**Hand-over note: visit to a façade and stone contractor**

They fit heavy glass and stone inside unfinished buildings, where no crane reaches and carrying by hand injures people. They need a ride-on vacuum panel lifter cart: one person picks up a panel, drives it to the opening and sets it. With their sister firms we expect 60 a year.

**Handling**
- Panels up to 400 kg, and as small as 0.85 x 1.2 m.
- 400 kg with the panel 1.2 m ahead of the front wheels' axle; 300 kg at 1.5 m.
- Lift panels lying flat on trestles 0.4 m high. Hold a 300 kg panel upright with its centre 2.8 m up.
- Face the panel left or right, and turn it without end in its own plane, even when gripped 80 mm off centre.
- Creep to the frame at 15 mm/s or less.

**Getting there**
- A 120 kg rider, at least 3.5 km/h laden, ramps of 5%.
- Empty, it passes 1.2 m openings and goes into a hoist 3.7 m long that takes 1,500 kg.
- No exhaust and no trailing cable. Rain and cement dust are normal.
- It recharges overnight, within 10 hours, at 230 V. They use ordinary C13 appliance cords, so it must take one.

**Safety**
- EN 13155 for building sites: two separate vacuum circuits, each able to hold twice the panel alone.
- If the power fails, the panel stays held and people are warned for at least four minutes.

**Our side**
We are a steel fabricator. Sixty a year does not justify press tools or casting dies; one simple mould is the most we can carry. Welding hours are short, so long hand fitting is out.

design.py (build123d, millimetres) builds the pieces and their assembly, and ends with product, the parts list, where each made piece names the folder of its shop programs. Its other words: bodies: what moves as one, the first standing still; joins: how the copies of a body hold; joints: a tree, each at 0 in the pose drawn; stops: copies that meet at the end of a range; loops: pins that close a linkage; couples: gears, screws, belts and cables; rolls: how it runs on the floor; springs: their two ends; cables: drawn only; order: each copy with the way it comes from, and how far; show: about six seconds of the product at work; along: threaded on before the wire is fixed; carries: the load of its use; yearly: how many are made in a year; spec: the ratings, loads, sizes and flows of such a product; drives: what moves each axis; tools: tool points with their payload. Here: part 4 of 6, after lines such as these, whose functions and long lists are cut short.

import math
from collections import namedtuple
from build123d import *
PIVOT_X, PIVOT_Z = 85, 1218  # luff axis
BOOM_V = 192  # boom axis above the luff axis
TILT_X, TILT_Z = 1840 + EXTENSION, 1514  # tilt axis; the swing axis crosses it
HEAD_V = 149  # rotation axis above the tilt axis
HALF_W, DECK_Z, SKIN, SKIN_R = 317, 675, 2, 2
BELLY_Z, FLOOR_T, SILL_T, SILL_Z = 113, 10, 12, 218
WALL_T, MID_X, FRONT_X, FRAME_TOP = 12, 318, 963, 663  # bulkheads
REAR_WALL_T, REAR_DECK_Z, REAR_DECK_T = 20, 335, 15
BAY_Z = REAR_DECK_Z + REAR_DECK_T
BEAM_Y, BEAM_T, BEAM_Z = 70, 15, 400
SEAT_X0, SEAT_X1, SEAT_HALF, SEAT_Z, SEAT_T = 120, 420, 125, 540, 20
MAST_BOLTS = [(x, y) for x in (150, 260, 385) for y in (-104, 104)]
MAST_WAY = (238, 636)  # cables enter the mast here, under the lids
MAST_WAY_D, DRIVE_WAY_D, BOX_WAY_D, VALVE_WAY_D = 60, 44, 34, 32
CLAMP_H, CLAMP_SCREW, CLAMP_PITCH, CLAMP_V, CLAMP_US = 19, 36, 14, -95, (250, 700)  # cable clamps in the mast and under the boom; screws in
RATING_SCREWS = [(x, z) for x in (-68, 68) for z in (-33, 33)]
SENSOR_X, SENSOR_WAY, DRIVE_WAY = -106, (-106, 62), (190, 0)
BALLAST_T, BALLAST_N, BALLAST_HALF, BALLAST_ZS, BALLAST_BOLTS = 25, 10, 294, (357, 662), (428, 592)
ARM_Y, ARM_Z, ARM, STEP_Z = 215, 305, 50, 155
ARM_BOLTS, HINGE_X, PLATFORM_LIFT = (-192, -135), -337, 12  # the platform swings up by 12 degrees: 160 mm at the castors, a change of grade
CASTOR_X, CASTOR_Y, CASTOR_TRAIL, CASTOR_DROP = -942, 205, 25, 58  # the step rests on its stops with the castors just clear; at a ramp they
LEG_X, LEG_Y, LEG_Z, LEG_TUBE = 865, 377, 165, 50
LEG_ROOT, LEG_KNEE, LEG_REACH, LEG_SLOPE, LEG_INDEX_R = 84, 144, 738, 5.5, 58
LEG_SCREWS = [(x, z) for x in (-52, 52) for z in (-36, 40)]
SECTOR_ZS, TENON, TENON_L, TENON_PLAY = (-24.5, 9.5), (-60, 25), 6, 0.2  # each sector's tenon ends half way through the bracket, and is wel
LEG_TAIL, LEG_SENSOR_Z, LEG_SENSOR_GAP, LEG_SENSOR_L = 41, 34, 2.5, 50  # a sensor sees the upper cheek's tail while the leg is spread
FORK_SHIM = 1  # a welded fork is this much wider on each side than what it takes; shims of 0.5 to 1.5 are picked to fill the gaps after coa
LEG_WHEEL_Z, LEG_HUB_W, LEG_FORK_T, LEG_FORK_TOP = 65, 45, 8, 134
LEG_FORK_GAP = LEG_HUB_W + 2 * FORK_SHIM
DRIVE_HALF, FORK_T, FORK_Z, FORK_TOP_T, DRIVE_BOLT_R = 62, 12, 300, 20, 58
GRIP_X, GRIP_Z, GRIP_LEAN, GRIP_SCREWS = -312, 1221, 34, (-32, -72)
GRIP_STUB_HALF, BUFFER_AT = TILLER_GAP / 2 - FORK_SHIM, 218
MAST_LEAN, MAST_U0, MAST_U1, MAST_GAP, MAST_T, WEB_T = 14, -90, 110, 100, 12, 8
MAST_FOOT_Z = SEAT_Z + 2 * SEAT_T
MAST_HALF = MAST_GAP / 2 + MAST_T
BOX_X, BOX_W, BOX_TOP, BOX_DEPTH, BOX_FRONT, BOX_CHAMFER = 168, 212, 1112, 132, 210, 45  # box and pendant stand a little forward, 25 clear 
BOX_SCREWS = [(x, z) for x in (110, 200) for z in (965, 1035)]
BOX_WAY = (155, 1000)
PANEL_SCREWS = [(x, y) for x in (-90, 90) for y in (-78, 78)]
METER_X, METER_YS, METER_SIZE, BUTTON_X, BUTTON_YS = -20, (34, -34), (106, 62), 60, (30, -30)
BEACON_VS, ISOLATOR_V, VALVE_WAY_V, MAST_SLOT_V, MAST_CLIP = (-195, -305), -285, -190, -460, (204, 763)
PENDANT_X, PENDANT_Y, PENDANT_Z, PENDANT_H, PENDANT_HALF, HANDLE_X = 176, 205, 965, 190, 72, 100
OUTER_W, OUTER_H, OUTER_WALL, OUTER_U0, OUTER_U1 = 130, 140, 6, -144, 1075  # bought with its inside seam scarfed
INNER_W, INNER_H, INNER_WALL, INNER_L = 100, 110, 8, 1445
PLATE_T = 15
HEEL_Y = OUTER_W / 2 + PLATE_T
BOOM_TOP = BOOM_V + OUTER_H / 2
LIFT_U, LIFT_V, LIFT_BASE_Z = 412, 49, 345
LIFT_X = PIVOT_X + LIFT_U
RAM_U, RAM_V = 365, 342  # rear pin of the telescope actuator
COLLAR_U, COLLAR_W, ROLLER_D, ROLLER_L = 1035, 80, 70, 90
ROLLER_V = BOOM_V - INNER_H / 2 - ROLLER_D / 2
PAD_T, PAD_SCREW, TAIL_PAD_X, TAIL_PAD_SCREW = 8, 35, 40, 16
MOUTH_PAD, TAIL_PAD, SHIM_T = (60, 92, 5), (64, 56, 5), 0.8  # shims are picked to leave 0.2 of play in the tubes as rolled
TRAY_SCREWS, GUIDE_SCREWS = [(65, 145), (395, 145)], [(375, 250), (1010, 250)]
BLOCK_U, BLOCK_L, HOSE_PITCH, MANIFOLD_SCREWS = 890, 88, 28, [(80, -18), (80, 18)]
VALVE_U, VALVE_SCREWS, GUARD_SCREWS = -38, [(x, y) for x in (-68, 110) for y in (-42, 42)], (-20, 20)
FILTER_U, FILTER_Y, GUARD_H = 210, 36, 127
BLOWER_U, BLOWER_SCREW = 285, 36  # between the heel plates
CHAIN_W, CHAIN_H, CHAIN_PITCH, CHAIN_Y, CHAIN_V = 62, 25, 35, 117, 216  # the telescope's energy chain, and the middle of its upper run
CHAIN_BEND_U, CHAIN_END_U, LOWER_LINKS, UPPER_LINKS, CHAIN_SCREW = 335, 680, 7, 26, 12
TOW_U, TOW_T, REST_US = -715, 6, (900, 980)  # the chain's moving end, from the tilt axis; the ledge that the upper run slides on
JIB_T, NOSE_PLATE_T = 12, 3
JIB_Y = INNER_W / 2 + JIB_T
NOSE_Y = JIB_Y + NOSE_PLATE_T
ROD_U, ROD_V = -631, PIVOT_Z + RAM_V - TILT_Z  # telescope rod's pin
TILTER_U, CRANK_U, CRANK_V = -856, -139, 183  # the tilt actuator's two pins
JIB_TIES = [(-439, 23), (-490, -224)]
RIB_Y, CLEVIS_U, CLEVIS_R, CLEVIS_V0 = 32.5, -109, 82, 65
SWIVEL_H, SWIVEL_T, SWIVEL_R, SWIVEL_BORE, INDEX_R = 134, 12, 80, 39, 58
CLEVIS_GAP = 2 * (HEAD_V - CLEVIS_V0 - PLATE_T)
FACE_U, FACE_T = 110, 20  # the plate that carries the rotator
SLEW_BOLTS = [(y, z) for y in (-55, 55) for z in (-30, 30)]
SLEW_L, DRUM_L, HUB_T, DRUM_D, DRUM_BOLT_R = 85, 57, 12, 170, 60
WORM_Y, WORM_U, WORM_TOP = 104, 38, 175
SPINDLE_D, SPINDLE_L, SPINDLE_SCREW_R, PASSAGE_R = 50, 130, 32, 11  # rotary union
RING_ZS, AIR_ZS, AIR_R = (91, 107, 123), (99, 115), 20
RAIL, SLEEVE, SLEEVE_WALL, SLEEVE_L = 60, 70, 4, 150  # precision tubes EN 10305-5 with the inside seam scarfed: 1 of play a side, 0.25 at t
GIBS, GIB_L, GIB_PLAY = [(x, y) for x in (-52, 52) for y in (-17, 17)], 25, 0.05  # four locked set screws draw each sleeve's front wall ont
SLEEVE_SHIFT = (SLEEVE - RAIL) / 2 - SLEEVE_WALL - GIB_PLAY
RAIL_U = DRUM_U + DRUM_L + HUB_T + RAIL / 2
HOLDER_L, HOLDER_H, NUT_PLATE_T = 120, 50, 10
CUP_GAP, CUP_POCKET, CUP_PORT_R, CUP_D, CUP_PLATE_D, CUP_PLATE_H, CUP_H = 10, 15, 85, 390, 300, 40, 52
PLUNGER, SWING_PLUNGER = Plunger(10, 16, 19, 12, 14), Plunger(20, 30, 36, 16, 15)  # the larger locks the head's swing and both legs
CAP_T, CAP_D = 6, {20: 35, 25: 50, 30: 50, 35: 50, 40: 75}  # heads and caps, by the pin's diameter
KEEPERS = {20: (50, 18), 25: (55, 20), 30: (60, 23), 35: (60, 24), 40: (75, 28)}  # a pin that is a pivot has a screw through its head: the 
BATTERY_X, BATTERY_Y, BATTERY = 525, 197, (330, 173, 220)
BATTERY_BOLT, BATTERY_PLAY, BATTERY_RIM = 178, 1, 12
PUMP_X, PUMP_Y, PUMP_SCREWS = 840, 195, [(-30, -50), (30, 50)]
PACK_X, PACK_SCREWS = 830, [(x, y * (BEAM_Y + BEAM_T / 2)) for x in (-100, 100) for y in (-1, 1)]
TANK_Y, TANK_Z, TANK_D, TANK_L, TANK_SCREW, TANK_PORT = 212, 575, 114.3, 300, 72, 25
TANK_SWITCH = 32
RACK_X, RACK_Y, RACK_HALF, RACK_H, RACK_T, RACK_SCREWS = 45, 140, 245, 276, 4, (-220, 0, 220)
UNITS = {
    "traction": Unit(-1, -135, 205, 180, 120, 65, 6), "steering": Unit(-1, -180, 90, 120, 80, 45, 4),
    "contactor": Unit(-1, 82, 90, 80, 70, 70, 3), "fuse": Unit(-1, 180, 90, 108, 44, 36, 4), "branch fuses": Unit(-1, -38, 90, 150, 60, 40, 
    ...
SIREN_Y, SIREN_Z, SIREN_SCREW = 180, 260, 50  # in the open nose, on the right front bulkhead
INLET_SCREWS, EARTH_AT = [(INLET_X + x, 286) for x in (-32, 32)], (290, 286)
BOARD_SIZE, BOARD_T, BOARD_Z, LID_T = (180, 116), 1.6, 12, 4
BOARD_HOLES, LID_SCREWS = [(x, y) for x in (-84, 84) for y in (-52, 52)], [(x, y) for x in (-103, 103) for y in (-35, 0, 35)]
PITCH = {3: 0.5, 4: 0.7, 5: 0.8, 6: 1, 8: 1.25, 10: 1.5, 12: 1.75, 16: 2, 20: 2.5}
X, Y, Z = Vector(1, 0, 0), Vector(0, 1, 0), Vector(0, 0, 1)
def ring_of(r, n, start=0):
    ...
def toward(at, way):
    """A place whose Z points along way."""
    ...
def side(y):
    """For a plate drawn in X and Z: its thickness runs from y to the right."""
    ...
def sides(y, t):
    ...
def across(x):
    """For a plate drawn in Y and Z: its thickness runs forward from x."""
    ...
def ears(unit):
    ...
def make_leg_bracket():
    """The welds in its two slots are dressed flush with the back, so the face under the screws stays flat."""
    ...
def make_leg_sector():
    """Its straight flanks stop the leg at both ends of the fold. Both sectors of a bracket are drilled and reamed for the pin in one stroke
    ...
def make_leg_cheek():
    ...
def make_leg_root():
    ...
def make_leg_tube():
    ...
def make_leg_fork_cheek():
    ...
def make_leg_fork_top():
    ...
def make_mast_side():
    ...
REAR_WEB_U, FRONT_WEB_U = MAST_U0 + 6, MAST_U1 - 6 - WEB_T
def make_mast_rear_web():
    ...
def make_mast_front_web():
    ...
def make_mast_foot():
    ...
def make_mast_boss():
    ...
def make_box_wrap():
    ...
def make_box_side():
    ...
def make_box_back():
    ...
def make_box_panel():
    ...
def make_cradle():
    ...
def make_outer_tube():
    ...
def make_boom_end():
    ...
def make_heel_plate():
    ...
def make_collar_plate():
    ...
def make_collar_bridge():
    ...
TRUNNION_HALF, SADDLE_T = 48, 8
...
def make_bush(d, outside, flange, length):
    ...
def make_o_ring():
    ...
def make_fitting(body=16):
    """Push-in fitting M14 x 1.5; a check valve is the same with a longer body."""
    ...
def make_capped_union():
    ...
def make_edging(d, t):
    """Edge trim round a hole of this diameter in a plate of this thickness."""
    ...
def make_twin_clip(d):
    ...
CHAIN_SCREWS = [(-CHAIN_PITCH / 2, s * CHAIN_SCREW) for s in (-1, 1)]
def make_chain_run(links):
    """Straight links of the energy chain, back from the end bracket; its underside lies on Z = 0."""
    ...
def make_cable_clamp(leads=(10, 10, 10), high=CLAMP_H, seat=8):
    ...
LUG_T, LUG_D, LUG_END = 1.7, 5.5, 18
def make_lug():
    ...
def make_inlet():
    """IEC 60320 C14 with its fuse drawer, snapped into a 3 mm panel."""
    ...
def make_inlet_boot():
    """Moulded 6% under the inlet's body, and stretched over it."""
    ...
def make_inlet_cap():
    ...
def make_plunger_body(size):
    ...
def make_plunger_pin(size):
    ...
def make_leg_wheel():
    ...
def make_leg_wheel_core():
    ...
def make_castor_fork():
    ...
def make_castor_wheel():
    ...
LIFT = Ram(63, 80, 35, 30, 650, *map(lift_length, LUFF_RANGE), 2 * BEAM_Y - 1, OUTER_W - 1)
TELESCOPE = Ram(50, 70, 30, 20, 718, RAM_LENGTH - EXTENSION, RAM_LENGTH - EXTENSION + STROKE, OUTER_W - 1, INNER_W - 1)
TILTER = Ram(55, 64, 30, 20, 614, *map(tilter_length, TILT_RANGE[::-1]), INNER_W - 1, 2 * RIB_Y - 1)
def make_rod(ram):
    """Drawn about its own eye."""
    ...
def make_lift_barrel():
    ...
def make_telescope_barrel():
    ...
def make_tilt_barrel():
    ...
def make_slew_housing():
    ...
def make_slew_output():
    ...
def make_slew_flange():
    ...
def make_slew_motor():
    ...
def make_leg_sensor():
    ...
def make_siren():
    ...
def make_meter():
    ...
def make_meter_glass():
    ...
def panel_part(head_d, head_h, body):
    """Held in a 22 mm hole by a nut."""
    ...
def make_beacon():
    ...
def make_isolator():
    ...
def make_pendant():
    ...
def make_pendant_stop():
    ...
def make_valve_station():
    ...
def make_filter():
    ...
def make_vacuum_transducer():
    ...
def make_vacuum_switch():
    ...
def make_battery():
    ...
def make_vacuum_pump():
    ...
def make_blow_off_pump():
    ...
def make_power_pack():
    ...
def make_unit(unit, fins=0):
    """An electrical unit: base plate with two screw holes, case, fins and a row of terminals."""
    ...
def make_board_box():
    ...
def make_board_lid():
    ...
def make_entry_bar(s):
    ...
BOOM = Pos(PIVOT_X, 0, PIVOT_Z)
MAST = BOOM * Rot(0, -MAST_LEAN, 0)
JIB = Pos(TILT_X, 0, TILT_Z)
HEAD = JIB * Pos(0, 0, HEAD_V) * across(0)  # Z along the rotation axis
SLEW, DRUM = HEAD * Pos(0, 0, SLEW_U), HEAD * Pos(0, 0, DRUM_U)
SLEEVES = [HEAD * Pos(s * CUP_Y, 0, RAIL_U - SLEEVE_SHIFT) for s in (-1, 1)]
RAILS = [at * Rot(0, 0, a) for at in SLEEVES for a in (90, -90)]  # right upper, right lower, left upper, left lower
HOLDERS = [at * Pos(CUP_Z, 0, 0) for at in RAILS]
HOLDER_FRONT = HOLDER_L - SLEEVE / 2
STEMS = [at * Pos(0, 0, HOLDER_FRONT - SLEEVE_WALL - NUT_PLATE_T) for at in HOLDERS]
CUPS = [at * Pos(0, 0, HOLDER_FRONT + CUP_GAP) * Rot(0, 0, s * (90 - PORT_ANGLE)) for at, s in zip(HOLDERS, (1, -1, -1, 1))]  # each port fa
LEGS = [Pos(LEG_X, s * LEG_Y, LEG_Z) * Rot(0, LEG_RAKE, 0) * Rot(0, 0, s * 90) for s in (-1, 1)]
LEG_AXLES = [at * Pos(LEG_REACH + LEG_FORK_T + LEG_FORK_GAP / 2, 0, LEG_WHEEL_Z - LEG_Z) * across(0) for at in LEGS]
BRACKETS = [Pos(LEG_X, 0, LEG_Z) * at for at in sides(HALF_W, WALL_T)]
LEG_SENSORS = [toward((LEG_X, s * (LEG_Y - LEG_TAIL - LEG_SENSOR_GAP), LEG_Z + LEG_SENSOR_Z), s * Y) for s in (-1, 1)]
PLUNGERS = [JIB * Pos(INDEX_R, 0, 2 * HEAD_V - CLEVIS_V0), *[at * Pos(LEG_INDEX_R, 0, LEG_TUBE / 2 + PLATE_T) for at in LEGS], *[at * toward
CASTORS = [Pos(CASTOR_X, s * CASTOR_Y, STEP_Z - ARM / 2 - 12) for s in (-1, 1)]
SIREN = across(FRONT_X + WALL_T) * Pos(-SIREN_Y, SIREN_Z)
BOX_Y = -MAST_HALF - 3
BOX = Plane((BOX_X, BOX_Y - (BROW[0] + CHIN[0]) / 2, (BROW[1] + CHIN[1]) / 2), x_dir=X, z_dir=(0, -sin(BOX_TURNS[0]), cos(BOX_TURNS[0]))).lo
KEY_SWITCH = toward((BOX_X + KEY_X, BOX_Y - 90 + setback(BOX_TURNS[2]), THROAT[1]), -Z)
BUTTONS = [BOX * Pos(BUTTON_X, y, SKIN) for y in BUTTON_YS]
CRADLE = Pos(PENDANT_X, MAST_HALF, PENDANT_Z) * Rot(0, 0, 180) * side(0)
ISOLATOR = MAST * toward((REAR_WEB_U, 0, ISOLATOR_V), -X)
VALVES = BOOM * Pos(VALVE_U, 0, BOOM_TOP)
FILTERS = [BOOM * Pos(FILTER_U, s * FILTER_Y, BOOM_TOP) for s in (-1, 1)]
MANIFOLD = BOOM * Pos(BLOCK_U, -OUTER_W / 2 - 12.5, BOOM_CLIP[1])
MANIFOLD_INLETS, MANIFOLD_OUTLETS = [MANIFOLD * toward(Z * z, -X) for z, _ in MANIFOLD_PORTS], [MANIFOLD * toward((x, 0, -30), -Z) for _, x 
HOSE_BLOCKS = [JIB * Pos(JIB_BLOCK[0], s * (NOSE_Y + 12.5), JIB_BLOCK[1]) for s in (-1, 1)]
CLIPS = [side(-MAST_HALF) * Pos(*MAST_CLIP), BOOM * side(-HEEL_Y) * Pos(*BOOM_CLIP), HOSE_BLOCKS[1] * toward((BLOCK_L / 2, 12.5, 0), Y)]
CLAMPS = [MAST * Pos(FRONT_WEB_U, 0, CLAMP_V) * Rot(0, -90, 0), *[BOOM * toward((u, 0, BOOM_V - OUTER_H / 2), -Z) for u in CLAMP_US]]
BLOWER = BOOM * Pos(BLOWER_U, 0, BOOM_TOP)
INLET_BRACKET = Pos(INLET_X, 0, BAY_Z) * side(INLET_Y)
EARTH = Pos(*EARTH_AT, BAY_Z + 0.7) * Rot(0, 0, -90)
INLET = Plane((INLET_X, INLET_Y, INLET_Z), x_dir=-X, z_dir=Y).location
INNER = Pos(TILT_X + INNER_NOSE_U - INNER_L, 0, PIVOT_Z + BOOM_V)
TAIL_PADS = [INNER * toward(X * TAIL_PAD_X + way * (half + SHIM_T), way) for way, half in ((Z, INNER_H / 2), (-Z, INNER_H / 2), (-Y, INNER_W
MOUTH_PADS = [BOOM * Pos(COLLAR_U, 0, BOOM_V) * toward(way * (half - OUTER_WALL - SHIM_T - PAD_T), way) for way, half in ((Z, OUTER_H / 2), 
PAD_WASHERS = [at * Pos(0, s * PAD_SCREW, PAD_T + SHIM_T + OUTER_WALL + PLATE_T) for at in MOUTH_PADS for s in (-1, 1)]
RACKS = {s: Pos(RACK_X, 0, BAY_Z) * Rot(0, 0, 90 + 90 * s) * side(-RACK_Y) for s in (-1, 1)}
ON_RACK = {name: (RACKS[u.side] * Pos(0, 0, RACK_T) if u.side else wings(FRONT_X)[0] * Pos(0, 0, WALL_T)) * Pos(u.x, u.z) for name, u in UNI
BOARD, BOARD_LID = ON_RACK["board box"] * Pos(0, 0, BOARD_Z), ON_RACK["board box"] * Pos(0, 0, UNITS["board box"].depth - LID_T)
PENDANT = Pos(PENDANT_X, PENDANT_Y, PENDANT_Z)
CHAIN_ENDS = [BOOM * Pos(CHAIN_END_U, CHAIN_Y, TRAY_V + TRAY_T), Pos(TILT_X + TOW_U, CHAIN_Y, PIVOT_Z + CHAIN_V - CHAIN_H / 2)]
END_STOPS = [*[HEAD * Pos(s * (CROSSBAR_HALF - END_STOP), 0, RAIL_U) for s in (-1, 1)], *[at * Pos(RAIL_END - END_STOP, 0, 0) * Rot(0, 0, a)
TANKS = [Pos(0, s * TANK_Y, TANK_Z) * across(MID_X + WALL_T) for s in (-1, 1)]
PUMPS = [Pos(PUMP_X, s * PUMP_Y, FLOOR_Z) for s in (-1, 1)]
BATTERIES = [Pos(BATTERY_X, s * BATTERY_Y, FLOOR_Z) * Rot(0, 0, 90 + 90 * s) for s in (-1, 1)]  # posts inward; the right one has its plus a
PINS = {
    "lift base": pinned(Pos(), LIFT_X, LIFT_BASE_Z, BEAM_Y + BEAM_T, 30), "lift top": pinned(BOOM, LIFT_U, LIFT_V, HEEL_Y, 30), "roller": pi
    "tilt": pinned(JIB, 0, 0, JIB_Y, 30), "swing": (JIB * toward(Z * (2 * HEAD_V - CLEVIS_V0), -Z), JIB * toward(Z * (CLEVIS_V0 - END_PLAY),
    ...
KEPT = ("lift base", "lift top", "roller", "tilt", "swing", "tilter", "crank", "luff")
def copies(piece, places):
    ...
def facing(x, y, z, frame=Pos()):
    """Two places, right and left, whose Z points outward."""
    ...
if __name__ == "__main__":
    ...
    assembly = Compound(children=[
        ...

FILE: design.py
        *copies(make_castor_fork(), CASTORS),  # Castor fork
        *copies(make_castor_wheel(), [at * Pos(-CASTOR_TRAIL, 0, -CASTOR_DROP) * side(0) for at in CASTORS]),  # Castor wheel
        *copies(make_hex_bolt(12, 80), [at for x in ARM_BOLTS for at in facing(x, ARM_Y + 30, ARM_Z)]),  # Platform bolt
        *copies(make_hex_bolt(12, 70), facing(HINGE_X, ARM_Y + ARM / 2, ARM_Z)),  # Arm bolt
        *copies(make_lock_nut(12), [toward((x, s * (ARM_Y - half), ARM_Z), -s * Y) for x, half in (*[(x, 30) for x in ARM_BOLTS], (HINGE_X, ARM / 2)) for s in (-1, 1)]),  # Platform nut
        # stabilizers
        *copies(make_leg_bracket(), BRACKETS),  # Leg bracket
        *copies(make_leg_sector(), [at * Rot(flip, 0, 0) * Pos(0, 0, z) for at, flip in zip(LEGS, (0, 180)) for z in SECTOR_ZS]),  # Leg sector

        *copies(make_cap_screw(12, 25), [toward((LEG_X + x, s * (HALF_W + WALL_T), LEG_Z + z), s * Y) for s in (-1, 1) for x, z in LEG_SCREWS]),  # Bracket screw
        *copies(make_leg_sensor(), LEG_SENSORS),  # Leg sensor
        *copies(make_thin_nut(), [toward((LEG_X, s * (HALF_W - SILL_T), LEG_Z + LEG_SENSOR_Z), -s * Y) for s in (-1, 1)]),  # Leg sensor nut
        *copies(make_leg_cheek(), [at * Pos(0, 0, z) for at in LEGS for z in (LEG_TUBE / 2, -LEG_TUBE / 2 - PLATE_T)]),  # Leg cheek
        *copies(make_leg_root(), LEGS),  # Leg root
        *copies(make_leg_tube(), [at * Pos(LEG_KNEE, 0, 0) * Rot(0, LEG_SLOPE, 0) for at in LEGS]),  # Leg tube
        *copies(make_leg_fork_cheek(), [at * Pos(0, 0, z) for at in LEG_AXLES for z in (-LEG_FORK_GAP / 2 - LEG_FORK_T, LEG_FORK_GAP / 2)]),  # Leg fork cheek
        *copies(make_leg_fork_top(), [at * Pos(LEG_REACH + LEG_FORK_T + LEG_FORK_GAP / 2, 0, LEG_FORK_TOP - LEG_Z) for at in LEGS]),  # Leg fork top
        *copies(make_leg_wheel(), LEG_AXLES),  # Leg wheel
        *copies(make_leg_wheel_core(), LEG_AXLES),  # Leg wheel bearings
        *copies(ring(12, 18, FORK_SHIM), [at * Pos(0, 0, z) for at in LEG_AXLES for z in (-LEG_FORK_GAP / 2, LEG_HUB_W / 2)]),  # Shim ring
        *copies(make_hex_bolt(12, 80), [at * Pos(0, 0, LEG_FORK_GAP / 2 + LEG_FORK_T) for at in LEG_AXLES]),  # Leg axle
        *copies(make_lock_nut(12), [at * toward(-Z * (LEG_FORK_GAP / 2 + LEG_FORK_T), -Z) for at in LEG_AXLES]),  # Leg axle nut
        # mast
        *copies(make_mast_side(), [MAST * at for at in sides(MAST_GAP / 2, MAST_T)]),  # Mast side
        MAST * across(REAR_WEB_U) * make_mast_rear_web(),  # Mast rear web-1
        MAST * across(FRONT_WEB_U) * make_mast_front_web(),  # Mast front web-1
        Pos(0, 0, SEAT_Z + SEAT_T) * make_mast_foot(),  # Mast foot-1
        BOOM * side(MAST_HALF + 0.5) * make_mast_boss(),  # Mast boss-1
        *copies(make_bush(40, 44, 53, 26), facing(0, MAST_HALF + 0.5, 0, BOOM)),  # Luff bush
        *copies(make_hex_bolt(16, 40), [Pos(*c, MAST_FOOT_Z) for c in MAST_BOLTS]),  # Mast bolt
        side(-MAST_HALF) * make_box_back(),  # Box back-1
        BOX * Pos(0, 0, -SKIN) * make_box_wrap(),  # Box wrap-1
        *copies(make_box_side(), [Plane((x, BOX_Y, 0), x_dir=-Y, z_dir=-X).location for x in (BOX_X - BOX_W / 2, BOX_X + BOX_W / 2 + SKIN)]),  # Box side
        BOX * make_box_panel(),  # Box panel-1
        *copies(make_tapping_screw(4.2, 13), [BOX * Pos(*c, SKIN) for c in PANEL_SCREWS]),  # Panel screw
        *copies(make_meter(), [BOX * Pos(METER_X, y, SKIN) for y in METER_YS]),  # Vacuum display
        *copies(make_meter_glass(), [BOX * Pos(METER_X, y, SKIN) for y in METER_YS]),  # Display glass
        BUTTONS[0] * panel_part(29, 12, 45),  # Suction button-1
        BUTTONS[1] * panel_part(30, 24, 45),  # Stop button-1
        KEY_SWITCH * panel_part(30, 22, 30),  # Key switch-1
        *copies(make_panel_nut(), [at * Pos(0, 0, -SKIN - 5) for at in [KEY_SWITCH, *BUTTONS]]),  # Panel nut
        *copies(make_cap_screw(6, 12), [toward((x, s * (MAST_HALF + 3), z), s * Y) for s in (-1, 1) for x, z in BOX_SCREWS]),  # Box screw
        CRADLE * make_cradle(),  # Pendant cradle-1
        PENDANT * make_pendant(),  # Pendant-1
        PENDANT * Pos(0, 10, PENDANT_H / 2 + 8) * make_pendant_stop(),  # Pendant stop button-1
        ISOLATOR * make_isolator(),  # Isolator-1
        *copies(make_cap_screw(6, 12), [ISOLATOR * Pos(s * 30, 0, 5) for s in (-1, 1)]),  # Isolator screw
        *copies(make_beacon(), [MAST * toward((FRONT_WEB_U + WEB_T, 0, v), X) for v in BEACON_VS]),  # Beacon
        *copies(make_twin_clip(8), CLIPS[:2]),  # Hose clip
        CLIPS[2] * make_twin_clip(10),  # Cable clip-1
        *copies(make_cable_clamp(), CLAMPS),  # Cable clamp
        *copies(make_cap_screw(6, 25), [at * Pos(0, s * CLAMP_SCREW, CLAMP_H) for at in CLAMPS for s in (-1, 1)]),  # Clamp screw
        *copies(make_edging(MAST_WAY_D, MAST_T), facing(MAST_WAY[0], MAST_GAP / 2, MAST_WAY[1])),  # Mast way edging
        *copies(make_edging(BOX_WAY_D, MAST_T + 3), facing(BOX_WAY[0], MAST_GAP / 2, BOX_WAY[1])),  # Box way edging
        MAST * toward((REAR_WEB_U, 0, VALVE_WAY_V), X) * make_edging(VALVE_WAY_D, WEB_T),  # Valve way edging-1
        Pos(*DRIVE_WAY, REAR_DECK_Z) * make_edging(DRIVE_WAY_D, REAR_DECK_T),  # Drive way edging-1
        *copies(make_cap_screw(6, 30), [at * Pos(0, 0, 22) for at in CLIPS]),  # Clip screw
        # outer boom
        BOOM * Pos(0, 0, BOOM_V) * make_outer_tube(),  # Outer tube-1
        BOOM * Pos(0, 0, BOOM_V) * across(OUTER_U0 - 4) * make_boom_end(),  # Boom end-1
        *copies(make_heel_plate(), [BOOM * at for at in sides(OUTER_W / 2, PLATE_T)]),  # Heel plate
        *copies(make_collar_plate(), [BOOM * at for at in sides(OUTER_W / 2, PLATE_T)]),  # Collar plate
        BOOM * Pos(COLLAR_U, 0, BOOM_TOP) * make_collar_bridge(),  # Collar bridge-1
        *copies(make_saddle_ear(), [BOOM * at * Pos(COLLAR_U, RAM_V) for at in sides(SADDLE_Y, SADDLE_T)]),  # Saddle ear
        *copies(ring(12, 18, FORK_SHIM), facing(COLLAR_U, TRUNNION_HALF, RAM_V, BOOM)),  # Shim ring
        *copies(make_hex_bolt(12, 20), facing(COLLAR_U, SADDLE_Y + SADDLE_T, RAM_V, BOOM)),  # Saddle bolt
        HOSE_BLOCKS[0] * make_right_hose_block(),  # Right hose block-1
        *copies(make_capped_union(), [HOSE_BLOCKS[0] * toward((BLOCK_L, 0, s * HOSE_PITCH / 2), X) for s in (-1, 1)]),  # Capped union
        HOSE_BLOCKS[1] * make_left_hose_block(),  # Left hose block-1
        MANIFOLD * make_hose_manifold(),  # Hose manifold-1
        *copies(make_cap_screw(6, 30), [MANIFOLD * toward((x, -12.5, z), -Y) for x, z in MANIFOLD_SCREWS]),  # Manifold screw
        BOOM * side(0) * Pos(COLLAR_U, ROLLER_V) * make_roller(),  # Roller-1
        *copies(make_bush(25, 28, 35, 21.5), facing(COLLAR_U, OUTER_W / 2 - 2, ROLLER_V, BOOM)),  # Roller bush
        *copies(make_mouth_pad(), MOUTH_PADS),  # Mouth pad
        *copies(make_mouth_shim(), [at * Pos(0, 0, PAD_T) for at in MOUTH_PADS]),  # Mouth shim
        *copies(make_washer(6), PAD_WASHERS),  # Pad washer
        *copies(make_button_screw(6, 30), [at * Pos(0, 0, 1.6) for at in PAD_WASHERS]),  # Mouth pad screw
        VALVES * make_valve_station(),  # Valve station-1
        *copies(make_cap_screw(6, 16), [VALVES * Pos(*c, 10) for c in VALVE_SCREWS]),  # Valve screw
        VALVES * Pos(0, 0, GUARD_H) * make_guard(),  # Valve guard-1
        *copies(make_button_screw(6, 12), [at for x in GUARD_SCREWS for at in facing(x, 61, 30, VALVES)]),  # Guard screw
        BLOWER * make_blow_off_pump(),  # Blow-off pump-1
        *copies(make_cap_screw(6, 10), [BLOWER * Pos(0, s * BLOWER_SCREW, 4) for s in (-1, 1)]),  # Blow-off pump screw
        *copies(make_filter(), FILTERS),  # Vacuum filter
        *copies(make_vacuum_transducer(), [at * Pos(0, 0, 85) for at in FILTERS]),  # Vacuum transducer
        BOOM * side(HEEL_Y + TRAY_T) * Pos(0, TRAY_V + 2 * TRAY_T) * make_tray(),  # Cable tray-1
        BOOM * side(HEEL_Y + TRAY_T) * Pos(0, GUIDE_V) * make_guide(),  # Cable guide-1
        *copies(make_button_screw(6, 12), [BOOM * toward((u, HEEL_Y + TRAY_T, v), Y) for u, v in TRAY_SCREWS + GUIDE_SCREWS]),  # Tray screw
        BOOM * Pos(0, 0, CHAIN_V - CHAIN_H / 2 - TOW_T) * make_chain_rest(),  # Chain rest-1
        CHAIN_ENDS[0] * make_chain_run(LOWER_LINKS),  # Chain lower run-1
        CHAIN_ENDS[1] * make_chain_run(UPPER_LINKS),  # Chain upper run-1
        *copies(make_button_screw(6, 20), [at * Pos(*c, 3) for at in CHAIN_ENDS for c in CHAIN_SCREWS]),  # Chain screw
        *copies(make_lock_nut(6), [at * toward((*c, -t), -Z) for at, t in zip(CHAIN_ENDS, (TRAY_T, TOW_T)) for c in CHAIN_SCREWS]),  # Chain nut
        # actuators
        Pos(LIFT_X, 0, LIFT_BASE_Z) * Rot(0, -90, 0) * make_lift_barrel(),  # Lift barrel-1
        BOOM * Pos(LIFT_U, 0, LIFT_V) * Rot(0, -90, 0) * make_rod(LIFT),  # Lift rod-1
        BOOM * Pos(RAM_U, 0, RAM_V) * make_telescope_barrel(),  # Telescope barrel-1
        JIB * Pos(ROD_U, 0, ROD_V) * make_rod(TELESCOPE),  # Telescope rod-1
        JIB * Pos(TILTER_U, 0, CRANK_V) * make_tilt_barrel(),  # Tilt barrel-1
        JIB * Pos(CRANK_U, 0, CRANK_V) * make_rod(TILTER),  # Tilt rod-1
        # inner boom and jib
        INNER * make_inner_tube(),  # Inner tube-1
        *copies(make_tail_shim(), [at * Pos(0, 0, -SHIM_T) for at in TAIL_PADS]),  # Tail shim
        *copies(make_tail_pad(), TAIL_PADS),  # Tail pad
        *copies(make_countersunk_screw(6, 16), [at * Pos(s * TAIL_PAD_SCREW, 0, PAD_T - 0.98) for at in TAIL_PADS for s in (-1, 1)]),  # Tail pad screw
        *copies(make_jib_plate(), [JIB * at for at in sides(INNER_W / 2, JIB_T)]),  # Jib plate
        *copies(make_nose_plate(), [JIB * at for at in sides(JIB_Y, NOSE_PLATE_T)]),  # Nose plate
        Pos(TILT_X, 0, PIVOT_Z + CHAIN_V - CHAIN_H / 2 - TOW_T) * make_tow_plate(),  # Tow plate-1
        JIB * Pos(0, 0, 180) * across(-911) * make_jib_end(),  # Jib end-1
        JIB * Pos(0, 0, JIB_BELLY + 6) * make_jib_web(),  # Jib web-1
        *copies(make_jib_spacer(), [JIB * side(INNER_W / 2) * Pos(*c) for c in JIB_TIES]),  # Jib spacer
        *copies(make_hex_bolt(16, 160), [JIB * side(-NOSE_Y) * Pos(*c) for c in JIB_TIES]),  # Jib bolt
        *copies(make_lock_nut(16), [JIB * toward((u, NOSE_Y, v), Y) for u, v in JIB_TIES]),  # Jib nut
        # wrist
        *copies(make_clevis_rib(), [JIB * at for at in sides(RIB_Y, PLATE_T)]),  # Clevis rib
        JIB * Pos(0, 0, CLEVIS_V0) * make_clevis_bottom(),  # Clevis bottom-1
        JIB * Pos(0, 0, HEAD_V + CLEVIS_GAP / 2) * make_clevis_top(),  # Clevis top-1
        HEAD * Pos(0, 0, CLEVIS_U) * make_clevis_back(),  # Clevis back-1
        *copies(make_bush(30, 34, 42, 16), facing(0, RIB_Y + PLATE_T, 0, JIB)),  # Tilt bush
        *copies(make_swivel_plate(), [JIB * Pos(0, 0, HEAD_V + z) for z in (-SWIVEL_H / 2, SWIVEL_H / 2 - SWIVEL_T)]),  # Swivel plate
        JIB * Pos(0, 0, HEAD_V - SWIVEL_H / 2 + 0.5) * make_swivel_tube(),  # Swivel tube-1
        HEAD * Pos(0, 0, FACE_U) * make_swivel_face(),  # Swivel face-1
        *copies(make_bush(35, SWIVEL_BORE, 47, 26), [JIB * toward(Z * (HEAD_V + s * (SWIVEL_H / 2 - 0.5)), s * Z) for s in (-1, 1)]),  # Swing bush
        # rotator and rotary union
        SLEW * make_slew_housing(),  # Rotator housing-1
        SLEW * make_slew_output(),  # Rotator ring-1
        SLEW * toward((WORM_Y, WORM_TOP, WORM_U), Y) * make_slew_flange(),  # Rotator flange-1
        SLEW * toward((WORM_Y, WORM_TOP + 24, WORM_U), Y) * make_slew_motor(),  # Rotator motor-1
        *copies(make_cap_screw(12, 40), [HEAD * toward((*c, FACE_U), -Z) for c in SLEW_BOLTS]),  # Rotator screw
        SLEW * make_union_spindle(),  # Union spindle-1
        *copies(make_cap_screw(6, 30), [HEAD * toward((*c, FACE_U), -Z) for c in ring_of(SPINDLE_SCREW_R, 2)]),  # Spindle screw
        *copies(make_o_ring(), [SLEW * Pos(0, 0, z) for z in RING_ZS]),  # Union seal
        DRUM * make_union_drum(),  # Union drum-1
        *copies(make_cap_screw(12, 90), [DRUM * Pos(*c, DRUM_L + HUB_T) for c in DRUM_BOLTS]),  # Frame screw
        *copies(make_fitting(), [at * Pos(0, TANK_PORT, TANK_L + 16) for at in TANKS]),  # Hose fitting
        *copies(make_fitting(), [SLEW * toward((0, s * PASSAGE_R, 0), -Z) for s in (1, -1)]),  # Hose fitting
        *copies(make_fitting(), [DRUM * Rot(0, 0, a) * toward((DRUM_D / 2, 0, z), X) for a, z in DRUM_PORTS]),  # Hose fitting
        *copies(make_fitting(), [at * toward((-CUP_PORT_R, 0, CUP_BACK), -Z) for at in CUPS]),  # Hose fitting
        *copies(make_fitting(), MANIFOLD_INLETS + MANIFOLD_OUTLETS),  # Hose fitting
        # cup frame
        DRUM * Pos(0, 0, DRUM_L) * make_hub_plate(),  # Hub plate-1
        HEAD * Pos(0, 0, RAIL_U) * make_crossbar(),  # Crossbar-1
        *copies(make_rail_sleeve(), SLEEVES),  # Rail sleeve
        *copies(make_rail(), RAILS),  # Rail
        *copies(make_strap_packer(), [at * Pos(72, 0, RAIL / 2) for at in RAILS]),  # Strap packer
        *copies(make_rail_strap(), [at * Rot(0, 0, 90) * Pos(0, 0, SLEEVE / 2) for at in SLEEVES]),  # Rail strap
        *copies(make_cap_screw(6, 70), [at * toward(Y * RAIL / 2, Y) for at in END_STOPS]),  # End stop screw
        *copies(make_lock_nut(6), [at * toward(-Y * RAIL / 2, -Y) * Rot(0, 0, 30) for at in END_STOPS]),  # End stop nut
        *copies(make_sleeve_plate(), [at * Pos(0, 0, -SLEEVE / 2 - NUT_PLATE_T) for at in SLEEVES]),  # Sleeve plunger plate
        *copies(make_set_screw(8, GIB_L), [at * toward((*c, SLEEVE_SHIFT - RAIL / 2 - GIB_PLAY - GIB_L), -Z) for at in SLEEVES for c in GIBS]),  # Gib screw
        *copies(make_thin_nut(), [at * toward((*c, -SLEEVE / 2 - NUT_PLATE_T), -Z) for at in SLEEVES for c in GIBS]),  # Gib nut
        *copies(make_plunger_plate(), [at * Pos(0, 0, -SLEEVE / 2 - NUT_PLATE_T) for at in HOLDERS]),  # Holder plunger plate
        *copies(make_holder(), [at * Pos(0, 0, (HOLDER_L - SLEEVE) / 2) for at in HOLDERS]),  # Holder
        *copies(make_holder_divider(), [at * Pos(0, 0, SLEEVE / 2 - SLEEVE_WALL) for at in HOLDERS]),  # Holder divider
        *copies(make_stem_guide(), STEMS),  # Stem guide
        *copies(make_cup_stem(), STEMS),  # Cup stem
        *copies(make_washer(12), [at * Pos(0, 0, -3) for at in STEMS]),  # Stem washer
        *copies(make_lock_nut(12), [at * toward(-3 * Z, -Z) for at in STEMS]),  # Stem nut
        *copies(make_cup_spring(), [at * Pos(0, 0, HOLDER_FRONT) for at in HOLDERS]),  # Cup spring
        *copies(make_cup_plate(), CUPS),  # Cup plate
        *copies(make_cup_seal(), CUPS),  # Cup seal
        *copies(make_plunger_body(SWING_PLUNGER), PLUNGERS[:3]),  # Swing plunger body
        *copies(make_plunger_pin(SWING_PLUNGER), PLUNGERS[:3]),  # Swing plunger knob
        *copies(make_plunger_body(PLUNGER), PLUNGERS[3:]),  # Plunger body
        *copies(make_plunger_pin(PLUNGER), PLUNGERS[3:]),  # Plunger knob
        # pins
        PINS["lift base"][0] * make_lift_base_pin(),  # Lift base pin-1
        PINS["lift top"][0] * make_lift_top_pin(),  # Lift top pin-1
        PINS["roller"][0] * make_roller_pin(),  # Roller pin-1
        PINS["tilt"][0] * make_tilt_pin(),  # Tilt pin-1
        PINS["swing"][0] * make_swing_pin(),  # Swing pin-1
        PINS["ram"][0] * make_ram_pin(),  # Ram pin-1
        PINS["rod"][0] * make_rod_pin(),  # Rod pin-1
        PINS["tilter"][0] * make_jib_pin(),  # Jib pin-1
        PINS["crank"][0] * make_crank_pin(),  # Crank pin-1
        *copies(make_leg_pin(), [PINS["right leg"][0], PINS["left leg"][0]]),  # Leg pin
        PINS["luff"][0] * make_luff_pin(),  # Luff pin-1
        *copies(make_cap(), [at for _, at, d in PINS.values() if 20 < d < 40]),  # Pin cap
        *copies(make_small_cap(), [at for _, at, d in PINS.values() if d == 20]),  # Small pin cap
        PINS["luff"][1] * make_large_cap(),  # Large pin cap-1
        *copies(make_button_screw(8, 20), [at * Pos(0, 0, CAP_T) for _, at, _ in PINS.values()]),  # Pin screw
        *copies(make_button_screw(6, 12), [PINS[name][0] * toward((0, -KEEPERS[PINS[name][2]][1], -CAP_T), -Z) for name in KEPT]),  # Keeper screw
        # under the covers
        *copies(make_battery(), BATTERIES),  # Battery
        *copies(make_battery_bar(), [at * Pos(0, 0, BATTERY[2]) for at in BATTERIES]),  # Battery bar
        *copies(make_stud(8, 260), [at * Pos(s * BATTERY_BOLT, 0, BATTERY[2] + 18) for at in BATTERIES for s in (-1, 1)]),  # Battery stud
        *copies(make_lock_nut(8), [at * toward((s * BATTERY_BOLT, 0, z), way) for at in BATTERIES for z, way in ((BATTERY[2] + 6, Z), (-FLOOR_T, -Z)) for s in (-1, 1)]),  # Battery nut
        *copies(make_vacuum_pump(), PUMPS),  # Vacuum pump
        *copies(make_cap_screw(6, 16), [at * Pos(*c, 6) for at in PUMPS for c in PUMP_SCREWS]),  # Pump screw
        Pos(PACK_X, 0, BEAM_Z) * make_power_pack(),  # Power pack-1
        *copies(make_cap_screw(8, 20), [Pos(PACK_X + x, y, BEAM_Z + 6) for x, y in PACK_SCREWS]),  # Pack screw
        *copies(make_tank_foot(), TANKS),  # Tank foot
        *copies(make_tank_shell(), [at * Pos(0, 0, 6) for at in TANKS]),  # Tank shell
        *copies(make_tank_head(), [at * Pos(0, 0, TANK_L + 6) for at in TANKS]),  # Tank head
        *copies(make_fitting(40), [at * Pos(0, -TANK_PORT, TANK_L + 16) for at in TANKS]),  # Check valve
        *copies(make_vacuum_switch(), [at * Pos(TANK_SWITCH, 0, TANK_L + 16) for at in TANKS]),  # Vacuum switch
        *copies(make_cap_screw(8, 20), [at * Pos(s * TANK_SCREW, 0, 6) for at in TANKS for s in (-1, 1)]),  # Tank screw
        RACKS[-1] * make_right_rack(),  # Right rack-1
        RACKS[1] * make_left_rack(),  # Left rack-1
        *copies(make_cap_screw(8, 20), [Pos(RACK_X + x, s * (RACK_Y + 27), BAY_Z + RACK_T) for s in (-1, 1) for x in RACK_SCREWS]),  # Rack screw
        INLET_BRACKET * make_inlet_bracket(),  # Inlet bracket-1
        *copies(make_cap_screw(8, 16), [Pos(*c, BAY_Z + 3) for c in INLET_SCREWS]),  # Inlet screw
        INLET * make_inlet(),  # Mains inlet-1
        INLET * make_inlet_boot(),  # Inlet boot-1
        INLET * make_inlet_cap(),  # Inlet cap-1
        EARTH * Pos(0, 0, -0.7) * ring(6.4, 11, 0.7),  # Earth lock washer-1
        EARTH * make_lug(),  # Earth lug-1
        EARTH * Pos(0, 0, LUG_T) * make_cap_screw(6, 12),  # Earth screw-1
        ON_RACK["traction"] * make_unit(UNITS["traction"], 9),  # Traction controller-1
        ON_RACK["steering"] * make_unit(UNITS["steering"], 6),  # Steering controller-1
        ON_RACK["contactor"] * make_unit(UNITS["contactor"]),  # Main contactor-1
        ON_RACK["fuse"] * make_unit(UNITS["fuse"]),  # Main fuse-1
        ON_RACK["branch fuses"] * make_unit(UNITS["branch fuses"]),  # Branch fuses-1
        ON_RACK["charger"] * make_unit(UNITS["charger"], 12),  # Charger-1
        ON_RACK["converter"] * make_unit(UNITS["converter"], 5),  # Converter-1
        ON_RACK["standby"] * make_unit(UNITS["standby"]),  # Standby supply-1
        ON_RACK["pump"] * make_unit(UNITS["pump"], 8),  # Pump controller-1
        *copies(make_unit(UNITS["driver 1"], 5), [ON_RACK[f"driver {k}"] for k in (1, 2, 3)]),  # Reversing driver
        *copies(make_cap_screw(4, 10), [ON_RACK[name] * Pos(*c, 4) for name, u in UNITS.items() for c in ears(u)]),  # Unit screw
        ON_RACK["board box"] * make_board_box(),  # Board box-1
        BOARD * make_logic_board(),  # Logic board-1

        *copies(make_cap_screw(3, 6), [BOARD * Pos(*c, BOARD_T) for c in BOARD_HOLES]),  # Board screw
        BOARD_LID * make_board_lid(),  # Board box lid-1
        BOARD_LID * make_entry_bar(1),  # Upper entry bar-1
        BOARD_LID * make_entry_bar(-1),  # Lower entry bar-1
        *copies(make_cap_screw(4, 12), [BOARD_LID * Pos(*c, LID_T) for c in LID_SCREWS]),  # Lid screw
        SIREN * make_siren(),  # Siren-1
        *copies(make_cap_screw(6, 12), [SIREN * Pos(s * SIREN_SCREW, 0, 4) for s in (-1, 1)]),  # Siren screw
    ])


# ================================================================ product
YELLOW, BLACK, RED, GREY, ZINC = "#e0a820 paint", "#1e1f22 paint", "#c8242b paint", "#30333a paint", "zinc steel"
S355, S235, DC01, CRMO = "structural steel S355", "mild steel S235", "steel DC01", "alloy steel 42CrMo4"
COUNT, PIECES = {}, {}


def made(material, finish, counts, **more):
    for name, count in counts.items():
        COUNT[name] = count
        PIECES[name] = {"folder": name.lower().replace(" ", "_"), "material": material, "finish": finish, **more}


def bought(name, count, what, finish=ZINC, material=None, grams=None, threads=None, **more):
    COUNT[name] = count
    PIECES[name] = {"bought": what, "finish": finish, **{k: v for k, v in (("material", material), ("grams", grams), ("threads", threads)) if v}, **more}


def thread(d, at, way, length, male=False, pitch=None):
    return {"male": male, "d": d, "pitch": pitch or PITCH[d], "from": list(Vector(at)), "to": list(Vector(at) + way * length)}


def every(*names):
    """All copies of these pieces; a name with its number stands for that copy."""
    return [c for n in names for c in ([f"{n}-{k + 1}" for k in range(COUNT[n])] if n in COUNT else [n])]


def share(k, of, *names):
    """The copies of these pieces that belong to the k-th of several like sub-assemblies."""
    return [c for n in names for c in every(n)[k * COUNT[n] // of:(k + 1) * COUNT[n] // of]]


def some(name, *numbers):
    return [f"{name}-{k}" for k in numbers]


made(S355, YELLOW, {
    "Floor": 1, "Sill": 2, "Keel": 2, "Mid bulkhead": 2, "Front bulkhead": 2, "Keel web": 2, "Battery tray": 2, "Rear deck": 1, "Rear wall": 1, "Mast seat": 1, "Lid tab": 4, "Front tab": 2, "Platform socket": 2, "Axle tube": 1, "Ballast pin": 2,
    "Leg cheek": 4, "Leg root": 2, "Leg tube": 2, "Leg fork cheek": 4, "Leg fork top": 2, "Mast side": 2, "Mast rear web": 1, "Mast front web": 1, "Mast foot": 1, "Mast boss": 1,
    "Outer tube": 1, "Boom end": 1, "Heel plate": 2, "Collar plate": 2, "Collar bridge": 1, "Chain rest": 1, "Hose manifold": 1, "Right hose block": 1, "Left hose block": 1, "Inner tube": 1, "Jib plate": 2, "Nose plate": 2, "Tow plate": 1, "Jib end": 1, "Jib web": 1, "Jib spacer": 2,
    "Clevis rib": 2, "Clevis bottom": 1, "Clevis top": 1, "Clevis back": 1, "Swivel plate": 2, "Swivel tube": 1, "Swivel face": 1, "Holder": 4, "Holder divider": 4, "Stem guide": 4, "Holder plunger plate": 4})
made(S235, YELLOW, {"Tiller cheek": 2, "Tiller outer web": 1, "Tiller inner web": 1, "Tiller hub": 1, "Tiller flag": 1, "Elbow spacer": 1})
made(DC01, YELLOW, {"Right cover": 1, "Left cover": 1, "Front lid": 1, "Rear lid": 1})
made(S355, RED, {"Axle plate": 2})
made(DC01, RED, {"Valve guard": 1})
made(S355, BLACK, {"Fork crown": 1, "Fork cheek": 2, "Saddle ear": 2, "Cable tray": 1, "Cable guide": 1, "Hitch tube": 2, "Hitch tongue": 2, "Arm top": 2})
made(S235, BLACK, {"Ballast plate": BALLAST_N, "Arm bush": 4, "Arm slope": 2, "Arm foot": 2, "Platform rung": 3, "Tread": 1, "Platform end": 1, "Castor pad": 2, "Tank foot": 2, "Tank shell": 2, "Tank head": 2})
made(DC01, BLACK, {"Pendant cradle": 1, "Gear hood": 1})
made(DC01, GREY, {"Box back": 1, "Box wrap": 1, "Box side": 2})
made(CRMO, YELLOW, {"Stub axle": 2})
made(S355, ZINC, {"Steering head": 1, "Hub": 2, "Hub spacer": 2, "Hub cap": 2, "Motor shelf": 1, "Shelf post": 2, "Leg bracket": 2, "Leg sector": 4, "Pin cap": 5, "Small pin cap": 6, "Large pin cap": 1,
                  "Hub plate": 1, "Crossbar": 1, "Rail sleeve": 2, "Rail": 4, "Strap packer": 4, "Rail strap": 2, "Sleeve plunger plate": 2})
made(S235, ZINC, {"Battery bar": 2, "Right rack": 1, "Left rack": 1, "Inlet bracket": 1})
made(CRMO, ZINC, {"Kingpin": 1, "Roller": 1})
made(CRMO, "chrome", {"Lift base pin": 1, "Lift top pin": 1, "Roller pin": 1, "Tilt pin": 1, "Swing pin": 1, "Ram pin": 1, "Rod pin": 1, "Jib pin": 1, "Crank pin": 1, "Leg pin": 2, "Luff pin": 1})
made("steel C45", ZINC, {"Cup stem": 4}, threads=[thread(12, (0, 0, -3), -Z, STEM_TAIL - 3, True), thread(16, (0, 0, STEM_L + 3), Z, STEM_NOSE - 3, True)])
made("steel C45", "blackened steel", {"Steering gear": 1, "Steering pinion": 1})
made("stainless steel 303", "stainless steel", {"Union spindle": 1})
made("aluminium 6061-T6", BLACK, {"Union drum": 1})
made("aluminium 5052-H32", "aluminium", {"Box panel": 1, "Rating plate": 1})
made("aluminium 6061-T6", YELLOW, {"Cup plate": 4}, threads=[thread(16, (0, 0, CUP_POCKET), Z, STEM_NOSE + 3)])
made("rubber EPDM", "#c9cad0 rubber", {"Cup seal": 4})
made("spring steel", "steel", {"Cup spring": 4})
made("phosphor bronze", "bronze", {"Mouth pad": 3, "Tail pad": 4})  # greased
made("stainless steel 304", "stainless steel", {"Mouth shim": 3, "Tail shim": 4, "Drive shim": 2, "Tiller shim": 2})
made("FR4", "green", {"Logic board": 1})

for name, count, what in (
        ("Ballast washer", 2, "ISO7089 M20"), ("Ballast bolt", 2, "ISO4017 M20x40"), ("Sensor screw", 1, "ISO7380 M8x12"), ("Headlamp screw", 2, "ISO7380 M8x16"), ("Axle bolt", 2, "ISO4017 M12x25"), ("Wheel bolt", 8, "ISO4017 M12x20"),
        ("Steering head screw", 4, "ISO4762 M10x25"), ("Drive bolt", 6, "ISO4017 M12x30"), ("Drive clamp screw", 2, "ISO4762 M6x30"), ("Shelf bolt", 2, "ISO4017 M10x160"), ("Motor screw", 4, "ISO4762 M8x20"), ("Tiller bolt", 2, "ISO4017 M10x75"),
        ("Tiller nut", 2, "ISO7040 M10"), ("Tiller head screw", 4, "ISO7380 M8x20"), ("Platform bolt", 4, "ISO4017 M12x80"), ("Platform nut", 6, "ISO7040 M12"), ("Bracket screw", 8, "ISO4762 M12x25"),
        ("Leg axle", 2, "ISO4017 M12x80"), ("Leg axle nut", 2, "ISO7040 M12"), ("Mast bolt", 6, "ISO4017 M16x40"), ("Panel screw", 4, "TAPPING 4.2x13"), ("Box screw", 8, "ISO4762 M6x12"),
        ("Isolator screw", 2, "ISO4762 M6x12"), ("Clip screw", 3, "ISO4762 M6x30"), ("Clamp screw", 6, "ISO4762 M6x25"), ("Saddle bolt", 2, "ISO4017 M12x20"), ("Pad washer", 6, "ISO7089 M6"),
        ("Mouth pad screw", 6, "ISO7380 M6x30"), ("Valve screw", 4, "ISO4762 M6x16"), ("Guard screw", 4, "ISO7380 M6x12"), ("Tray screw", 4, "ISO7380 M6x12"), ("Tail pad screw", 8, "ISO10642 M6x16"),
        ("Jib bolt", 2, "ISO4017 M16x160"), ("Jib nut", 2, "ISO7040 M16"), ("Rotator screw", 4, "ISO4762 M12x40"), ("Spindle screw", 2, "ISO4762 M6x30"), ("Frame screw", 4, "ISO4762 M12x90"),
        ("Stem nut", 4, "ISO7040 M12"), ("Pin screw", 12, "ISO7380 M8x20"), ("Battery stud", 4, "ROD M8x260"), ("Battery nut", 8, "ISO7040 M8"), ("Pump screw", 4, "ISO4762 M6x16"),
        ("Blow-off pump screw", 2, "ISO4762 M6x10"), ("Inlet screw", 2, "ISO4762 M8x16"), ("Earth screw", 1, "ISO4762 M6x12"),
        ("Pack screw", 4, "ISO4762 M8x20"), ("Tank screw", 4, "ISO4762 M8x20"), ("Rack screw", 6, "ISO4762 M8x20"), ("Unit screw", 2 * len(UNITS), "ISO4762 M4x10"), ("Board screw", 4, "ISO4762 M3x6"),
        ("Lid screw", len(LID_SCREWS), "ISO4762 M4x12"), ("Steering stop", 1, "ISO4762 M12x16"), ("Deck stop", 2, "ISO4762 M12x16"), ("Elbow bolt", 1, "ISO7380 M8x70"), ("Elbow nut", 1, "ISO7040 M8"), ("Manifold screw", 2, "ISO4762 M6x30"),
        ("Chain screw", 4, "ISO7380 M6x20"), ("Chain nut", 4, "ISO7040 M6"), ("End stop screw", 6, "ISO4762 M6x70"), ("End stop nut", 6, "ISO7040 M6"), ("Keeper screw", len(KEPT), "ISO7380 M6x12"),
        ("Gib screw", 2 * len(GIBS), "ISO4026 M8x25"), ("Gib nut", 2 * len(GIBS), "ISO4035 M8"), ("Leg sensor nut", 2, "ISO4035 M8x1"), ("Siren screw", 2, "ISO4762 M6x12"), ("Lashing bolt", 2, "ISO4017 M12x16"),
        ("Rating plate screw", len(RATING_SCREWS), "TAPPING 2.9x6.5")):
    bought(name, count, what)
bought("Stem washer", 4, "large or penny washer ISO7093 M12, 37 x 3, zinc steel", ZINC, "mild steel", 22.2)
bought("Arm bolt", 2, "hexagon bolt with plain shank ISO 4014 M12 x 70, 8.8", ZINC, "steel", 75, [thread(12, (0, 0, -40), -Z, 30, True)])
bought("Cover screw", 14, "ISO7380 M6x12", YELLOW)
# Screws with a short grip, and those on wheels, drive, pins, pads, rotator and frame, come with a locking patch on the thread; it holds again after a cover has been off
for name in ("Cover screw", "Sensor screw", "Headlamp screw", "Ballast bolt", "Lashing bolt", "Axle bolt", "Wheel bolt", "Drive bolt", "Drive clamp screw", "Steering stop", "Deck stop", "Tiller head screw", "Box screw", "Isolator screw", "Saddle bolt",
             "Guard screw", "Tray screw", "Blow-off pump screw", "Mouth pad screw", "Tail pad screw", "Pin screw", "Keeper screw", "Rotator screw", "Frame screw", "Pack screw", "Tank screw", "Rack screw", "Inlet screw"):
    PIECES[name]["bought"] += " with thread lock patch DIN 267-28"
bought("Shim ring", 6, "shim ring 12 x 18 x 1, steel, DIN 988", "steel", "steel strip, cold rolled", 1.11)
bought("Tiller buffer", 1, "push-in rubber buffer 22 x 12 for a 10 mm hole", "black rubber", "rubber EPDM", 5)
FINE = {"pitch": 1.5}
PANEL_THREAD = [thread(22, (0, 0, 0), -Z, 14, True, **FINE)]
bought("Panel nut", 3, "panel nut M22x1.5", "black plastic", "PA6", 3, [thread(22, (0, 0, 0), Z, 5, **FINE)])
bought("Lid knob", 6, "low slotted cover knob 68 mm with M8 stud", "black plastic", "PA6 with steel stud", 45, [thread(8, (0, 0, 0), -Z, 14, True)])
bought("Grommet", 3, "rubber sleeve grommet for a 16 mm hole", "black rubber", "rubber EPDM", 4)
bought("Headlamp", 2, "LED work lamp 64 mm, 24 V 3 W, die-cast body tapped M8", "white paint", "aluminium", 160, [thread(8, (0, 0, 0), Z, 18)])
bought("Tiller sensor", 1, "tiller centre sensor, inductive, 18 mm, range 8 mm, 24 V", "stainless steel", "stainless steel", 150, [thread(8, (0, 0, 0), Z, 14)])
bought("Leg sensor", 2, "inductive proximity sensor M8x1, range 4 mm, normally open, 24 V", "stainless steel", "stainless steel", 15, [thread(8, (0, 0, 0), -Z, LEG_SENSOR_L - 5, True, pitch=1)])
bought("Siren", 1, "electronic siren 24 V 5 W, 108 dB(A) at 1 m, IP67", "black plastic", "ABS", 260)
bought("Hub bearing inner", 4, "ball bearing 6206-2RS, 30 x 62 x 16", "steel", "bearing steel 100Cr6", 70)
bought("Hub bearing outer", 4, "ball bearing 6206-2RS, 30 x 62 x 16", "steel", "bearing steel 100Cr6", 130)
WHEEL = "solid rubber wheel 350 x 90 on a steel rim, four bolts on 115, 900 kg"
bought("Front rim", 2, WHEEL, RED, "steel", 4000)
bought("Front tyre", 2, WHEEL, "#35373b rubber", "rubber NR", 6500)
bought("Taper bearing cup", 2, "taper roller bearing 30208, 40 x 80 x 19.75", "ground steel", "bearing steel 100Cr6", 139)
bought("Taper bearing cone", 2, "taper roller bearing 30208, 40 x 80 x 19.75", "ground steel", "bearing steel 100Cr6 ring and rollers, pressed steel cage", 281)
bought("Kingpin seal", 1, "radial shaft seal 60 x 80 x 8", "black rubber", "rubber NBR", 28)
bought("Kingpin nut", 1, "bearing lock nut KMK 8, M40x1.5, with locking screw", "steel", "steel", 100, [thread(40, (0, 0, 0), Z, 11, **FINE)])
TRACTION = "hub gear motor 24 V 1200 W, 22:1, with tyre 290 x 90, spring brake and speed sensor"
bought("Drive motor", 1, TRACTION, BLACK, "cast iron", 21000, [thread(12, (*c, s * DRIVE_HALF), -s * Z, 24) for s in (-1, 1) for c in ring_of(DRIVE_BOLT_R, 3, 60)])
bought("Drive wheel", 1, TRACTION, "#7a6a2c plastic", "polyurethane on cast iron", 9000)
bought("Gear pin", 1, "slotted spring pin ISO 8752 10 x 60", "blackened steel", "spring steel", 23)
bought("Pinion pin", 1, "slotted spring pin ISO 8752 6 x 36", "blackened steel", "spring steel", 5)
STEERER = "planetary gear motor 24 V 250 W, 25 rpm, 55 N m, with encoder, suppressed by chokes and capacitors in its filter box"
bought("Steering motor", 1, STEERER, BLACK, "steel", 4600)
bought("Steering motor shaft", 1, STEERER, "steel", "steel", 300)
bought("Torque sensor", 1, "clamp-on strain gauge torque sensor for a 35 mm shaft, 24 V", "aluminium", "aluminium", 220)
TILLER = "tiller head with butterfly throttle, function keys and a belly button with two NC stop contacts, 24 V"
bought("Tiller head", 1, TILLER, "#45474c plastic", "PA6-GF30", 2400, [thread(8, (0, -GRIP_STUB_HALF, z), Y, 2 * GRIP_STUB_HALF) for z in GRIP_SCREWS])
bought("Belly button", 1, TILLER, "#e0451f plastic", "PA6", 120)
CASTOR = "swivel castor 75 x 25, M12 stem, 75 kg"
bought("Castor stem", 2, CASTOR, ZINC, "steel", 110, [thread(12, (0, 0, 0), Z, 12, True)])
bought("Castor fork", 2, CASTOR, ZINC, "steel", 190)
bought("Castor wheel", 2, CASTOR, "black rubber", "polyurethane on nylon", 110)
bought("Leg wheel", 2, "polyurethane wheel 100 x 40, ball bearings, 300 kg", "black plastic", "polyurethane on cast iron", 870)
bought("Leg wheel bearings", 2, "polyurethane wheel 100 x 40, ball bearings, 300 kg", "steel", "bearing steel", 110)
for name, size, grams in (("Luff bush", "40 x 44 x 26", 62), ("Roller bush", "25 x 28 x 21.5", 26), ("Tilt bush", "30 x 34 x 16", 31), ("Swing bush", "35 x 39 x 26", 54)):
    bought(name, 2, f"flanged composite bush {size}", "bronze", "mild steel strip with sintered bronze and PTFE lining", grams)
bought("Shelf bush", 1, "flanged composite bush 35 x 39 x 16", "bronze", "mild steel strip with sintered bronze and PTFE lining", 36)
bought("Vacuum display", 2, "digital vacuum display 106 x 62, 24 V, snap-in", "black plastic", "ABS", 140)
bought("Display glass", 2, "digital vacuum display 106 x 62, 24 V, snap-in", "#b9aed6 plastic", "PC", 10)
bought("Suction button", 1, "lit push button 22 mm, green, 24 V", "green plastic", "PA6", 40, PANEL_THREAD)
bought("Stop button", 1, "latching mushroom stop switch, 22 mm mount, two NC contacts, 24 V", "red plastic", "PA6", 50, PANEL_THREAD)
bought("Key switch", 1, "key switch 22 mm, off, on and spring-return start, three contacts, 24 V", "black plastic", "PA6", 50, PANEL_THREAD)
REMOTE = "pendant control with nine two-step keys, latching stop button with two NC contacts, two handles and a hook, 24 V"
bought("Pendant", 1, REMOTE, "black plastic", "PA6-GF30", 1500)
bought("Pendant stop button", 1, REMOTE, "red plastic", "PA6", 15)
bought("Isolator", 1, "two-pole battery isolator switch 250 A, surface mounted", "#aab4c8 plastic", "PBT-GF30", 260)
bought("Beacon", 2, "amber LED warning lamp 24 V 2 W, hollow M12 stud", "#d9861c plastic", "PC", 110, [thread(12, (0, 0, 0), -Z, 12, True)])
bought("Hose clip", 2, "twin clamp for 8 mm hose", "aluminium", "aluminium", 70)
bought("Cable clip", 1, "twin clamp for 10 mm cable", "black plastic", "PP", 25)
bought("Cable clamp", 3, "triple clamp for 10 mm cable", "black plastic", "PP", 20)
bought("Drive cable clamp", 1, "triple clamp for 10, 6 and 10 mm cable", "black plastic", "PP", 30)
CHAIN = "energy chain 25 x 62, 19 x 50 inside, bend radius 60, with its two end brackets"
bought("Chain lower run", 1, CHAIN, "black plastic", "PA6-GF30", 170)
bought("Chain upper run", 1, CHAIN, "black plastic", "PA6-GF30", 620)
for name, count, d in (("Mast way edging", 2, MAST_WAY_D), ("Box way edging", 2, BOX_WAY_D), ("Valve way edging", 1, VALVE_WAY_D), ("Drive way edging", 1, DRIVE_WAY_D)):
    bought(name, count, f"rubber edge trim, cut as a grommet for a {d} mm hole", "black rubber", "rubber EPDM", round(d / 5))
bought("Earth lock washer", 1, "serrated lock washer DIN 6798 A for M6, 6.4 x 11 x 0.7", ZINC, "spring steel", 0.4)
bought("Earth lug", 1, "bare ring terminal 6 mm2, M6", "tin", "copper, tinned", 2.1)
bought("Mains inlet", 1, "IEC appliance inlet C14, 10 A, with fuse, snap-in, 3 mm panel", "black plastic", "pa6", 17)
bought("Inlet boot", 1, "insulating boot for a C14 inlet", "black rubber", "rubber EPDM", 11)
bought("Inlet cap", 1, "sealing cap for a C14 inlet, IP54", "black rubber", "rubber EPDM", 7)
